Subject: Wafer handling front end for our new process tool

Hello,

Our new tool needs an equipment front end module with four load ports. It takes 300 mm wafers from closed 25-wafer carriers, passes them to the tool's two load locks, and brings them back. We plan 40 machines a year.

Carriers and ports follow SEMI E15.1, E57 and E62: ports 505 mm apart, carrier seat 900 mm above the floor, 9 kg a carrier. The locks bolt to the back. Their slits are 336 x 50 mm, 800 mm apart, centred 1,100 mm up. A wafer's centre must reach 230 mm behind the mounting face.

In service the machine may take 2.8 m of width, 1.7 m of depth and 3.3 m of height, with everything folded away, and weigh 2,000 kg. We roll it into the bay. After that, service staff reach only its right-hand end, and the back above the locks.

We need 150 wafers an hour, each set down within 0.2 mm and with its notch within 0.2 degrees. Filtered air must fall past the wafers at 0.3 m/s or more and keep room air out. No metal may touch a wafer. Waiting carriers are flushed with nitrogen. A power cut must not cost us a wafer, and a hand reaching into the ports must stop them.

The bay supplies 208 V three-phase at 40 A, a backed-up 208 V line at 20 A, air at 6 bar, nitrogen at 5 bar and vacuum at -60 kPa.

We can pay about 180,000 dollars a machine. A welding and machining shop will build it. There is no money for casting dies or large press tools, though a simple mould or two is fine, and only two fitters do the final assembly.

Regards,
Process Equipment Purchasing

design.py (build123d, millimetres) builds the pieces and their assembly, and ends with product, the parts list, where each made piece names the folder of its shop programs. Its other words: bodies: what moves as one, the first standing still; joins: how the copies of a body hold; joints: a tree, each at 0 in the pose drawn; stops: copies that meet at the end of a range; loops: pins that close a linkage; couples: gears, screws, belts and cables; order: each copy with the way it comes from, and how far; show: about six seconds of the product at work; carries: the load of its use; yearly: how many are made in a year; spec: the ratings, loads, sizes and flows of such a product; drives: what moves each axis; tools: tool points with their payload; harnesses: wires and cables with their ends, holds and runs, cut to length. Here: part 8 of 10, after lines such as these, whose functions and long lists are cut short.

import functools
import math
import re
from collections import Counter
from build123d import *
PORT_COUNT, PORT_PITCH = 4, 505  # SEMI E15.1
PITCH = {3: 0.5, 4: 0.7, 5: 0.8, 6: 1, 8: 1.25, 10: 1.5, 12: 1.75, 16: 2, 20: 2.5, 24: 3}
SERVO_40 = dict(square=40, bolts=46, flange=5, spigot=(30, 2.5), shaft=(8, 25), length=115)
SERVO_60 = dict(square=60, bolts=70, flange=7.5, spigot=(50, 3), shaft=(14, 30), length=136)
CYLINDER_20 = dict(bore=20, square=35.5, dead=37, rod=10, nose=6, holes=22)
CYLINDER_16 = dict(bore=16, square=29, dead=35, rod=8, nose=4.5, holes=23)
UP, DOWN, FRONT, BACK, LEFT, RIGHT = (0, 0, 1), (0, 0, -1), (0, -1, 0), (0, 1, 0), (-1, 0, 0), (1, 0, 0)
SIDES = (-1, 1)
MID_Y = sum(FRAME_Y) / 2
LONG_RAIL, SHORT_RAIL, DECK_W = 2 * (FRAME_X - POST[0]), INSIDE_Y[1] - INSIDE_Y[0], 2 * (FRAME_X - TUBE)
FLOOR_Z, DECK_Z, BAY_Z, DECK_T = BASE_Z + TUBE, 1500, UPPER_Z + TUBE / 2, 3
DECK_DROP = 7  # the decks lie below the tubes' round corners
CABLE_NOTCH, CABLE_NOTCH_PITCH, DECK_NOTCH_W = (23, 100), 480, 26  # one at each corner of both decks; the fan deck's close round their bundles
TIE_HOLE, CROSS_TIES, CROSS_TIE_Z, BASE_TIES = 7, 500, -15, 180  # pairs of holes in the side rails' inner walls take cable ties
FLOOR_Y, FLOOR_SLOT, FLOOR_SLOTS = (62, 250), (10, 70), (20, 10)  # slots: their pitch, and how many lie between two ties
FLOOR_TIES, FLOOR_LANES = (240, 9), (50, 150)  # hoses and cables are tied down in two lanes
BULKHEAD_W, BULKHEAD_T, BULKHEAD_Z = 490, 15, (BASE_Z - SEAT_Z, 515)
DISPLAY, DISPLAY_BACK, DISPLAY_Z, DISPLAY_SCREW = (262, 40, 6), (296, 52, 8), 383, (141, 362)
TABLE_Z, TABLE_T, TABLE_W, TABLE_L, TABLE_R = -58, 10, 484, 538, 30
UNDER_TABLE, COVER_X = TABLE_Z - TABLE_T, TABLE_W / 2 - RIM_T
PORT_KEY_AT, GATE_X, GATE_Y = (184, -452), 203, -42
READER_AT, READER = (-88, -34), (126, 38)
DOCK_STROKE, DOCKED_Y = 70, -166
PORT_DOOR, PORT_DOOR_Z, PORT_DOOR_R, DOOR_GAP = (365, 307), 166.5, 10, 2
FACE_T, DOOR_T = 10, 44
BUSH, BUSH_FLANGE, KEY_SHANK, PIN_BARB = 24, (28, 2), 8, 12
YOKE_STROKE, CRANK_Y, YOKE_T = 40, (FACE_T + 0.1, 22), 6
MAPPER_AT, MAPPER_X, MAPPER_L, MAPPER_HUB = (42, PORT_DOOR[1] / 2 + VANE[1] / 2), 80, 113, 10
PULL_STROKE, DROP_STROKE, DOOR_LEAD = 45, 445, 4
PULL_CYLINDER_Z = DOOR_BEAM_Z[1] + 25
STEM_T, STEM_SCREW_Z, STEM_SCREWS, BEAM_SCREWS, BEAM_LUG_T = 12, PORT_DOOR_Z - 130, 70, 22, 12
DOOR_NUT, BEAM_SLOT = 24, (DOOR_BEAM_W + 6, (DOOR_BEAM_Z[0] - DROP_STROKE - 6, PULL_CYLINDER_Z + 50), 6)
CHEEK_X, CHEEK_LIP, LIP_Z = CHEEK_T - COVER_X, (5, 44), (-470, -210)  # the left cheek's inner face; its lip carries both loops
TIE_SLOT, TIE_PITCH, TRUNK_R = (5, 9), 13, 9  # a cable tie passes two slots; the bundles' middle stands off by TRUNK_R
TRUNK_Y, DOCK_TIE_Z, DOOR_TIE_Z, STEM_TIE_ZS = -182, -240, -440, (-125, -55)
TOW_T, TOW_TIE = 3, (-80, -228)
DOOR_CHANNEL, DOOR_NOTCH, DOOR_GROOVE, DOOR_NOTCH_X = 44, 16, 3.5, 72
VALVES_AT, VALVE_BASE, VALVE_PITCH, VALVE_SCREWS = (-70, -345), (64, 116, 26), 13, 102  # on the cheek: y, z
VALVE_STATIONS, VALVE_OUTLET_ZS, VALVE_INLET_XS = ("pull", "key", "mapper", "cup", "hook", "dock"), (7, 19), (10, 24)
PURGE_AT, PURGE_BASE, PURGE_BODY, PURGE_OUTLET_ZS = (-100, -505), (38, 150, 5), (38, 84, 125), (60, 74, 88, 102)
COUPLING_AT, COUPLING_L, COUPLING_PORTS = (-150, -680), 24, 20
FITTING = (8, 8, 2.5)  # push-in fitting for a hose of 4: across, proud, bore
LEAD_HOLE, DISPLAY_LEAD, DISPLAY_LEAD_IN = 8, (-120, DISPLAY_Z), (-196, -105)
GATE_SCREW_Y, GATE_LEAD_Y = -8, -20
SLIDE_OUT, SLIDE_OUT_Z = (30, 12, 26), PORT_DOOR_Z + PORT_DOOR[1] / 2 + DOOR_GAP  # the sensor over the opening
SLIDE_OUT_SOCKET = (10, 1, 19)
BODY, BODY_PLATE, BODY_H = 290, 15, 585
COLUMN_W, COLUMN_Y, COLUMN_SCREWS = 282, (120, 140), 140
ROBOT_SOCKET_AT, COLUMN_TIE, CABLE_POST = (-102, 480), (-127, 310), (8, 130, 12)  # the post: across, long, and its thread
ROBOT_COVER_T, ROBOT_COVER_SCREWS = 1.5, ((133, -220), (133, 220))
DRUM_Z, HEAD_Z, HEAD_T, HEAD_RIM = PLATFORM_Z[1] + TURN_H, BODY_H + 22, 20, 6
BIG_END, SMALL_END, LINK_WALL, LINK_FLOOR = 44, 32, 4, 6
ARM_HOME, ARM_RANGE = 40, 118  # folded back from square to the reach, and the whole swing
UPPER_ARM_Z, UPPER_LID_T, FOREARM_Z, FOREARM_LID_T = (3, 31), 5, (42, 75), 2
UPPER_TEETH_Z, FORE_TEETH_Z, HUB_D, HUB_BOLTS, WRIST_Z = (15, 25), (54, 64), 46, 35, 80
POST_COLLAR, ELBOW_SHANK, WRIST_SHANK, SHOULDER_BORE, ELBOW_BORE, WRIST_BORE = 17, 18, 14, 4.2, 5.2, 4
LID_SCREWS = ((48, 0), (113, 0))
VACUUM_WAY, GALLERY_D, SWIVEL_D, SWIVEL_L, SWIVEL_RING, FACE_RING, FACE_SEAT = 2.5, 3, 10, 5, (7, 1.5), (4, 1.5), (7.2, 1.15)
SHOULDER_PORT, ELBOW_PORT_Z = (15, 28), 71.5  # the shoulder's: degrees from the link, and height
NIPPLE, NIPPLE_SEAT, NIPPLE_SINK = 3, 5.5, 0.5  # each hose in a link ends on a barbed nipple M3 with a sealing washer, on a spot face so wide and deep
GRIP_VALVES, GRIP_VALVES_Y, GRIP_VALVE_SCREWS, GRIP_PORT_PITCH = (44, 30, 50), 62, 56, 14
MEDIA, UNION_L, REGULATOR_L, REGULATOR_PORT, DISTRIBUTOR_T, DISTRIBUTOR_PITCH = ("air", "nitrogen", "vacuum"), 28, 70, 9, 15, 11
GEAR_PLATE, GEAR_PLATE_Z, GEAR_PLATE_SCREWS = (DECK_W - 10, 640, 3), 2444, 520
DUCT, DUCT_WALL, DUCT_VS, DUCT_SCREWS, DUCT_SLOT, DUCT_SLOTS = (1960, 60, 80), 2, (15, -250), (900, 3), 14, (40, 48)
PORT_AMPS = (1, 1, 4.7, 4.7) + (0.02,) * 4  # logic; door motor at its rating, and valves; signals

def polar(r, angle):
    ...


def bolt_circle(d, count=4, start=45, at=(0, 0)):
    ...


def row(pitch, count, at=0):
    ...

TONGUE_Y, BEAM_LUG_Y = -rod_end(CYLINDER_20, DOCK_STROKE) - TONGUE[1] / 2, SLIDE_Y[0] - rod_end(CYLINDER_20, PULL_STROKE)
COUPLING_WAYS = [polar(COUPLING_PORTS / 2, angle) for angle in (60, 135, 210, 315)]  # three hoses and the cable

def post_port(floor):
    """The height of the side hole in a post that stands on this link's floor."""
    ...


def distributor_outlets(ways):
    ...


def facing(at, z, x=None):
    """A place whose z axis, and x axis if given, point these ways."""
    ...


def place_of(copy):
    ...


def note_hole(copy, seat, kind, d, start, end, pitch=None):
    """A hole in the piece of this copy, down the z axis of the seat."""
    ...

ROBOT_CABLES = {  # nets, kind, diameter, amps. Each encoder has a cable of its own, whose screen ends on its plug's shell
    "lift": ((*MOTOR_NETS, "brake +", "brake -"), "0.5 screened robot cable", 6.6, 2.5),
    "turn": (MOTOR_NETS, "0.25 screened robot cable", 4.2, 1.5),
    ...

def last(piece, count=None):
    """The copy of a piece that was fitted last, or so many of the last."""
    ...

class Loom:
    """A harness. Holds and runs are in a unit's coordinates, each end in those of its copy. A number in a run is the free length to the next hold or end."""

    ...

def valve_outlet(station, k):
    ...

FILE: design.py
def wire_port_door(port, n):
    """From the cheek in a hanging U to the tow, over the beam through the bulkhead, and up the stem into the door."""
    loom, face, fork, y = Loom(f"Door {n}", port, last("Key cylinder")), last("Door face"), last("Mapper fork"), MAPPER_AT[0]
    loom.cylinder("pull", CYLINDER_20, PULL_STROKE)
    loom.cylinder("key", CYLINDER_16, YOKE_STROKE)
    loom.vane("mapper", last("Vane case"))
    loom.lead("door", last("Door sensor"), (0, 0, -18), DOWN, d=2.2)
    for k, (pin, head) in enumerate(zip(last("Registration pin", 2), last("Mapper head", 2))):
        loom.hose(f"cup {k + 1}", valve_outlet("cup", k), (pin, (0, 0, -PIN_BARB), DOWN))
        loom.lead(f"head {k + 1}", head, (0, 0, 4), UP, "0.08 robot cable", 1.8)
    loom.hold("cheek", (CHEEK_X + TRUNK_R, TRUNK_Y, DOOR_TIE_Z), DOWN, tie=last("Left port cheek"))
    loom.hold("tow", (TOW_TIE[0], BEAM_LUG_Y - BEAM_LUG_T - TOW_T - TRUNK_R, TOW_TIE[1]), UP, tie=last("Hose tow"))
    for name, z in zip(("stem foot", "stem"), STEM_TIE_ZS):
        loom.hold(name, (0, DOOR_T - TRUNK_R, z), UP, tie=last("Door stem"))
    loom.run("J8", 320, (-190, -110, -262), (-198, -170, -340), "cheek", cover="ties")
    for name, length in {"pull": 110, "key": 120, "mapper": 132, "cup": 145}.items():
        for k in (1, 2):
            loom.run(f"{name} {k} feed", length, "cheek")
    loom.run("cheek", 495, (-150, -192, -540), (TOW_TIE[0], -200, -450), "tow", cover="grey spiral")
    loom.run("tow", 90, (-62, -182, -198), "pull 1")
    loom.run("tow", 144, (-76, -170, -196), (-58, -120, -208), "pull 2")
    loom.run("tow", 105, (-62, -176, -194), "pull")
    loom.hold("cylinder", (0, BEAM_LUG_Y + 76, PULL_CYLINDER_Z + CYLINDER_20["square"] / 2 + 7.5), BACK, tie=last("Pull cylinder"))
    loom.run("tow", 170, (-62, -190, -182), (-14, -150, -180), "cylinder", 173, (0, -10, -180), "stem foot", 71, "stem", cover="grey spiral")
    loom.at *= Pos(0, 0, PORT_DOOR_Z)
    top = PORT_DOOR[1] / 2 - 40
    for name, x, off, z in (("channel", 8, 7, -122), ("under yoke", 48, 5, -15), ("over yoke", 48, 5, 50), ("left notch", 20 - DOOR_NOTCH_X, 4.2, top - 4)):
        loom.hold(name, (x, FACE_T + off, z), UP, by="glue", on=face)
    loom.hold("groove", (DOOR_NOTCH_X, FACE_T + DOOR_GROOVE / 2, top + 33), UP, by=last("Door case"), after=last("Door case"))
    loom.hold("hub", (0, y + 8, MAPPER_AT[1] + 22), UP, tie=fork)
    loom.run("stem", 110, (3, 29, -166), "channel", 120, "under yoke", 66, "over yoke")
    loom.run("channel", 85, (4, 24, -96), (-8, 33, -106), "door")
    loom.run("channel", 150, "key 1")
    loom.run("channel", 110, "key 2")
    loom.run("channel", 145, "key")
    loom.run("channel", 110, (22, 22, -90), (52, 35, -95), "cup 2")
    loom.run("over yoke", 160, (20, 20, 84), (-50, 36, 98), "cup 1")
    loom.run("over yoke", 135, (20, 16, 80), (-30, 15, 86), "left notch")
    loom.run("left notch", 100, (-DOOR_NOTCH_X, 25, top + 34), "mapper 1")
    loom.run("left notch", 100, (-DOOR_NOTCH_X, 31, top + 34), "mapper 2")
    loom.run("left notch", 105, (-DOOR_NOTCH_X, 36, top + 34), "mapper")
    loom.run("over yoke", 106, "groove", 108, (52, 34, MAPPER_AT[1]), (18, y + 4, MAPPER_AT[1]), "hub")
    for k, side in enumerate(SIDES):
        loom.tape(f"tine {k + 1}", fork, (side * (MAPPER_X + 1), y + 7.2, MAPPER_AT[1] + 70), UP)
        loom.run("hub", 115, (side * 20, y + 8, MAPPER_AT[1] + 38), (side * 65, y + 8, MAPPER_AT[1] + 40), f"tine {k + 1}", 55, (side * (MAPPER_X + 20), y + 2, MAPPER_AT[1] + MAPPER_L - 12), f"head {k + 1}")
    for name, fast in (loom.ends | loom.holds).items():
        if name.endswith("feed") or name.split()[0] in ("J8", "pull", "cheek", "tow", "cylinder", "stem", "mapper", "hub", "tine", "head"):
            fast["after"] = f"@port door {n}"


def wire_table(port, n):
    """What stands still: the supplies from the coupling, the dock's cylinder, the door's motor, gate, keys, reader and display."""
    bulkhead, table, coupling, valves, purge, after = map(last, ("Bulkhead", "Table", "Port coupling", "Valve block", "Purge controller", "Tag reader"))
    *ways, cable = COUPLING_WAYS
    inlets = [(valves, (x, -VALVE_BASE[1] / 2 - FITTING[1], VALVE_BASE[2] / 2), FRONT) for x in VALVE_INLET_XS]
    inlets += [(purge, (0, -PURGE_BODY[1] / 2 - FITTING[1], PURGE_OUTLET_ZS[0]), FRONT)]
    for name, at, inlet, length in zip(("air", "vacuum", "nitrogen"), (ways[1], ways[2], ways[0]), inlets, (330, 310, 180)):
        loom = Loom(f"Port {n} {name}", port, after)
        loom.hose(name, (coupling, (*at, -COUPLING_L - FITTING[1]), DOWN), inlet)
        loom.run(f"{name} feed", length, name)
    loom = Loom(f"Port {n} supply", port, after)
    loom.lead("machine", coupling, (*cable, -COUPLING_L), DOWN, "0.75 cable", 8, PORT_AMPS)
    loom.tape("low", bulkhead, (-143, -4.2, -540), UP)
    loom.tape("high", bulkhead, (-143, -4.2, -440), UP)
    loom.run("machine", 175, (-143, -48, -635), "low", 101, "high", 200, (-143, -58, -325), "J1")
    loom = Loom(f"Port {n} valves", port, after)
    loom.lead("valves", valves, (-10, VALVE_BASE[1] / 2, 20), BACK, "0.14 cable", 5.2, 0.1)
    loom.run("valves", 110, (-195, -62, -258), "J3")
    loom = Loom(f"Port {n} purge", port, after)
    loom.lead("purge", purge, (0, PURGE_BODY[1] / 2, 117), BACK, "0.25 twisted cable", 4.4, 0.2)
    loom.run("purge", 265, (-150, -70, -300), "J4")
    loom = Loom(f"Port {n} reader", port, after)
    loom.lead("reader", after, (0, -2.6, -READER[1] / 2), DOWN, "0.14 twisted cable", 3.8, 0.1)
    loom.run("reader", 125, (READER_AT[0], -5, UNDER_TABLE - 8), (-110, -34, -125), "J5")
    loom = Loom(f"Port {n} display", port, f"@bezel {n}")
    loom.lead("display", last("Port display"), (DISPLAY_LEAD[0], DISPLAY_BACK[2], 0), BACK, "0.14 twisted cable", 3.8, 0.1, threaded=True)
    loom.lead("protrusion", last("Protrusion sensor"), SLIDE_OUT_SOCKET, BACK, "0.14 cable", 2.2, threaded=True)
    loom.ends["protrusion"] |= {"by": "JST GH 3", "row": UP}
    loom.tape("over mapper", bulkhead, (-30, BULKHEAD_T + 1.3, SLIDE_OUT_Z + 55), LEFT)
    loom.tape("lintel", bulkhead, (-110, BULKHEAD_T + 1.3, SLIDE_OUT_Z + 22), LEFT)
    loom.run("protrusion", 76, (SLIDE_OUT_SOCKET[0], BULKHEAD_T + 12, SLIDE_OUT_Z + 36), "over mapper", 89, "lintel", 108, "top")
    (x, z), y = DISPLAY_LEAD_IN, BULKHEAD_T + 3.2
    for name, height in zip(("top", "upper", "lower", "foot"), row(-115, 4, 140)):
        loom.tape(name, bulkhead, (x, y, height), DOWN)
    loom.run("display", 150, (DISPLAY_LEAD[0], y - 4, DISPLAY_Z), (-145, y + 10, DISPLAY_Z - 12), "top", 116, "upper", 116, "lower", 116, "foot", 175, (x, y + 10, z + 18), (x, 8, z), (x + 6, -32, z - 20), "J6")
    loom = Loom(f"Port {n} dock drive", port, after)
    loom.cylinder("dock", CYLINDER_20, DOCK_STROKE)
    loom.hold("fork", (-100, -70, -135), LEFT)
    loom.tape("cheek", last("Left port cheek"), (CHEEK_X + 4, -135, -220), DOWN)
    loom.run("dock 1", 105, "fork")
    loom.run("dock 2", 85, "fork")
    loom.run("dock", 110, "fork")
    loom.run("fork", 85, (-125, -50, -150), "J9")
    loom.run("fork", 190, "cheek")
    loom.run("cheek", 110, "dock 1 feed")
    loom.run("cheek", 115, "dock 2 feed")

    def across(name, *lead, d, high, **words):
        """A lead that is taped along the bulkhead, between the door's slot and the dock's cylinder."""
        crossing = Loom(f"Port {n} {name}", port, after)
        crossing.lead(name, *lead, d=d, **words)
        for hold, x in zip(("left", "middle", "right"), row(95, 3, 35)):
            crossing.tape(hold, bulkhead, (x, -d / 2 - 0.2, BEAM_SLOT[1][1] + high), LEFT)
        crossing.run("right", 96, "middle", 96, "left")
        return crossing

    loom = across("motor", last("Door motor case"), (-SERVO_40["square"] / 2, 0, 15 - SERVO_40["length"]), LEFT, "0.75 twisted cable", d=6.4, high=6, amps=4.5)
    loom.run("motor", 210, (200, -40, -210), "right")
    loom.run("left", 192, (-98, -32, -185), (-112, -52, -250), "J2")
    loom = across("keys", last("Port key"), (0, 0, 0), DOWN, "0.14 cable", d=3.4, high=14, threaded=True)
    for name, y in zip(("front", "side", "rear"), row(140, 3, -250)):
        loom.tape(name, table, (PORT_KEY_AT[0], y, UNDER_TABLE - 1.9), BACK)
    loom.run("keys", 85, (PORT_KEY_AT[0], PORT_KEY_AT[1] + 18, UNDER_TABLE - 14), "front", 141, "side", 141, "rear", 170, "right")
    loom.run("left", 135, (-120, -40, -155), "J11")
    sleeve = ((0, GATE_LEAD_Y, -TABLE_T), DOWN, "0.14 cable")
    loom = across("receiver", last("Gate receiver"), *sleeve, d=2.6, high=20, threaded=True)
    loom.run("receiver", 140, "right")
    loom.run("left", 108, (-110, -30, -148), "J10")
    loom = Loom(f"Port {n} sender", port, after)
    loom.lead("sender", last("Gate sender"), *sleeve, threaded=True)
    loom.run("sender", 135, "J12")


def nipple_port(copy, r, angle, z, way):
    """Spot-faces and taps a round face for a hose's nipple, and drills on for this way. Gives the hose's end."""
    at, out = (*polar(r - NIPPLE_SINK, angle), z), (*polar(1, angle), 0)
    seat = place_of(copy) * facing(at, out, UP)
    note_hole(copy, seat, "counterbore", NIPPLE_SEAT, -NIPPLE_SINK, 0)
    note_hole(copy, seat, "tap", NIPPLE, 0, 4.5, PITCH[NIPPLE])
    note_hole(copy, seat, "core", VACUUM_WAY, 0, way)
    return copy, at, out

def wire_arm(name, shoulder, elbow, side):
    """Three hoses lead the vacuum from its valve to the wrist. The first goes onto a barbed nipple M5 in the shoulder shaft's foot."""
    shaft, foot, r, collar = last("Shoulder shaft"), (0, 0, 4 - HEAD_T), HUB_D / 2 - 1, POST_COLLAR / 2
    note_hole(shaft, place_of(shaft) * facing(foot, DOWN), "tap", 5, 0, 7, PITCH[5])
    loom = Loom(f"{name} shoulder", shoulder, shaft)
    loom.hose("shaft", (last("Grip valves"), (side * GRIP_PORT_PITCH, 0, GRIP_VALVES[2] + FITTING[1]), UP), (shaft, foot, DOWN))
    loom.run("shaft feed", 220, (0, 0, -100), "shaft")
    loom = Loom(f"{name} first link", shoulder, last("Elbow post"))
    loom.hose("elbow", nipple_port(shaft, r, 0, SHOULDER_PORT[1], r - 1), nipple_port(last("Elbow post"), collar, 180, post_port(UPPER_ARM_Z[0]), collar - 1))
    loom.tape("floor", last("Upper arm"), (LID_SCREWS[1][0], 8.5, UPPER_ARM_Z[0] + LINK_FLOOR + 2.2), RIGHT)
    loom.run("elbow feed", 95, (48, 12, SHOULDER_PORT[1] - 2), "floor", 42, "elbow")
    loom = Loom(f"{name} second link", elbow, last("Wrist post"))
    loom.hose("wrist", nipple_port(last("Forearm lid"), SWIVEL_D, 90, ELBOW_PORT_Z, 7), nipple_port(last("Wrist post"), collar, 180, post_port(FOREARM_Z[0]), collar - 1))
    loom.tape("floor", last("Forearm"), (LID_SCREWS[1][0], 8.5, FOREARM_Z[0] + LINK_FLOOR + 2.2), RIGHT)
    loom.run("wrist feed", 135, (14, 25, ELBOW_PORT_Z), (50, 13, ELBOW_PORT_Z - 2), "floor", 42, "wrist")


def wire_robot(robot):
    """From the post down the drum's axis, through the hollow turn actuator, and in a hanging U to the socket on the column.
    Five cables of 3 mm hang loose over 390 mm of the axis, and take the turn at 580 degrees a metre."""
    loom, socket, valves, turn, (x, z) = Loom("Robot", robot, "@arms"), last("Robot socket"), last("Grip valves"), last("Turn actuator case"), ROBOT_SOCKET_AT
    names = ("turn", "turn encoder", "lower arm", "lower arm encoder", "upper arm", "upper arm encoder", "grip", "vacuum", "lift encoder", "lift")
    seats = {name: (socket, (*at, -COUPLING_L), DOWN) for name, at in zip(names, bolt_circle(24, len(names), 36))}
    for side, name, case in zip(SIDES, ("lower arm", "upper arm"), last("Arm actuator case", 2)):
        for lead, angle in zip((name, f"{name} encoder"), row(20, 2, 180 - side * ARM_HOME)):
            loom.cable(lead, seats[lead], (case, (*polar(32, angle), -70), DOWN), *ROBOT_CABLES[lead])
            loom.run(lead, 59, "post")
    for lead, v in (("turn", -5), ("turn encoder", 5)):
        loom.cable(lead, seats[lead], (turn, (-35, v, -46), DOWN), *ROBOT_CABLES[lead])
        loom.run(lead, 465, (-70, v, 28), (-120, 45 + v, 32), (COLUMN_TIE[0] - 4, 92 + v, 120), "column")
    loom.cable("grip", seats["grip"], (valves, (0, 10, GRIP_VALVES[2]), UP), *ROBOT_CABLES["grip"])
    loom.hose("vacuum", seats["vacuum"], (valves, (0, 0, GRIP_VALVES[2] + FITTING[1]), UP))
    loom.hold("post", (0, -1, HEAD_Z - HEAD_T - CABLE_POST[1] + 10), DOWN, tie=last("Cable post"), after=last("Forearm lid"))
    loom.hold("column", (COLUMN_TIE[0], COLUMN_Y[0] - 6, COLUMN_TIE[1]), UP, tie=last("Robot column"))
    for name, length in {"grip": 96, "vacuum": 98}.items():
        loom.run(name, length, "post")
    loom.run("post", 860, (0, 0, 215), (0, 0, 77), (-45, 22, 26), (-100, 62, 30), (COLUMN_TIE[0], 106, 110), "column")
    for name, length in zip(names, (245, 238, 222, 215, 210, 212, 216, 222)):
        loom.run("column", length, (x, COLUMN_Y[0] - 50, z - 45), f"{name} feed")

    loom, base, wall = Loom("Lift motor", robot, "@robot sleeve"), last("Robot base"), ROBOT_COVER_T + 5 - BODY / 2
    loom.tape("base", base, (-50, -125, BODY_PLATE + 5), LEFT)
    for name, height in (("low", 160), ("high", 360)):
        loom.tape(name, last("Robot cover"), (wall, -70, height), UP)
    loom.run("base", 205, "low", 201, "high")
    for lead, back, length in (("lift", 40, 162), ("lift encoder", 52, 170)):
        loom.cable(lead, seats[lead], (last("Lift motor case"), (0, SERVO_60["square"] / 2, -back), BACK), *ROBOT_CABLES[lead])
        loom.run(lead, length, "base")
        loom.run("high", 285, (wall + 4, -20, z - 15), (x - 16, 50, z), f"{lead} feed")


RISER_Y, NOTCH_X, REAR_LANE = MID_Y - CROSS_TIES / 2, (DECK_W - CABLE_NOTCH[0]) / 2, 2 * MID_Y - FLOOR_Y[0] - FLOOR_LANES[0]
DUCT_END, DUCT_ZS, DUCT_LEVELS = DUCT[0] / 2 - 20, [GEAR_PLATE_Z + v for v in DUCT_VS], row(5, 5, 10)
SHORT_LINK, CROSSOVER_R = 3 * DUCT_SLOTS[0], 5.6
LANES = {"earth": 106, "mains": 116, "pilaster": 131, "control": 140, "ports": 148, "network": 160, "rear": 167}  # the y at which each bundle lies in the ducts
BAY_FLOOR_Z, BAY_LANE_X, BAY_TIES = BAY_Z - DECK_DROP + 1, 1000, row(180, 2, MID_Y)


def bundle(*ds):
    """How far the middle of a bundle stands off what it lies on."""
    return round(0.6 * math.hypot(*ds) + 0.2, 1)


def utility_outlet(medium, k):
    copy, (x, z) = "Vacuum distributor-1" if medium == "vacuum" else f"Port distributor-{MEDIA.index(medium) + 1}", distributor_outlets(PORT_COUNT + 2)[k]
    return copy, (x, -DISTRIBUTOR_T / 2 - FITTING[1], z), FRONT
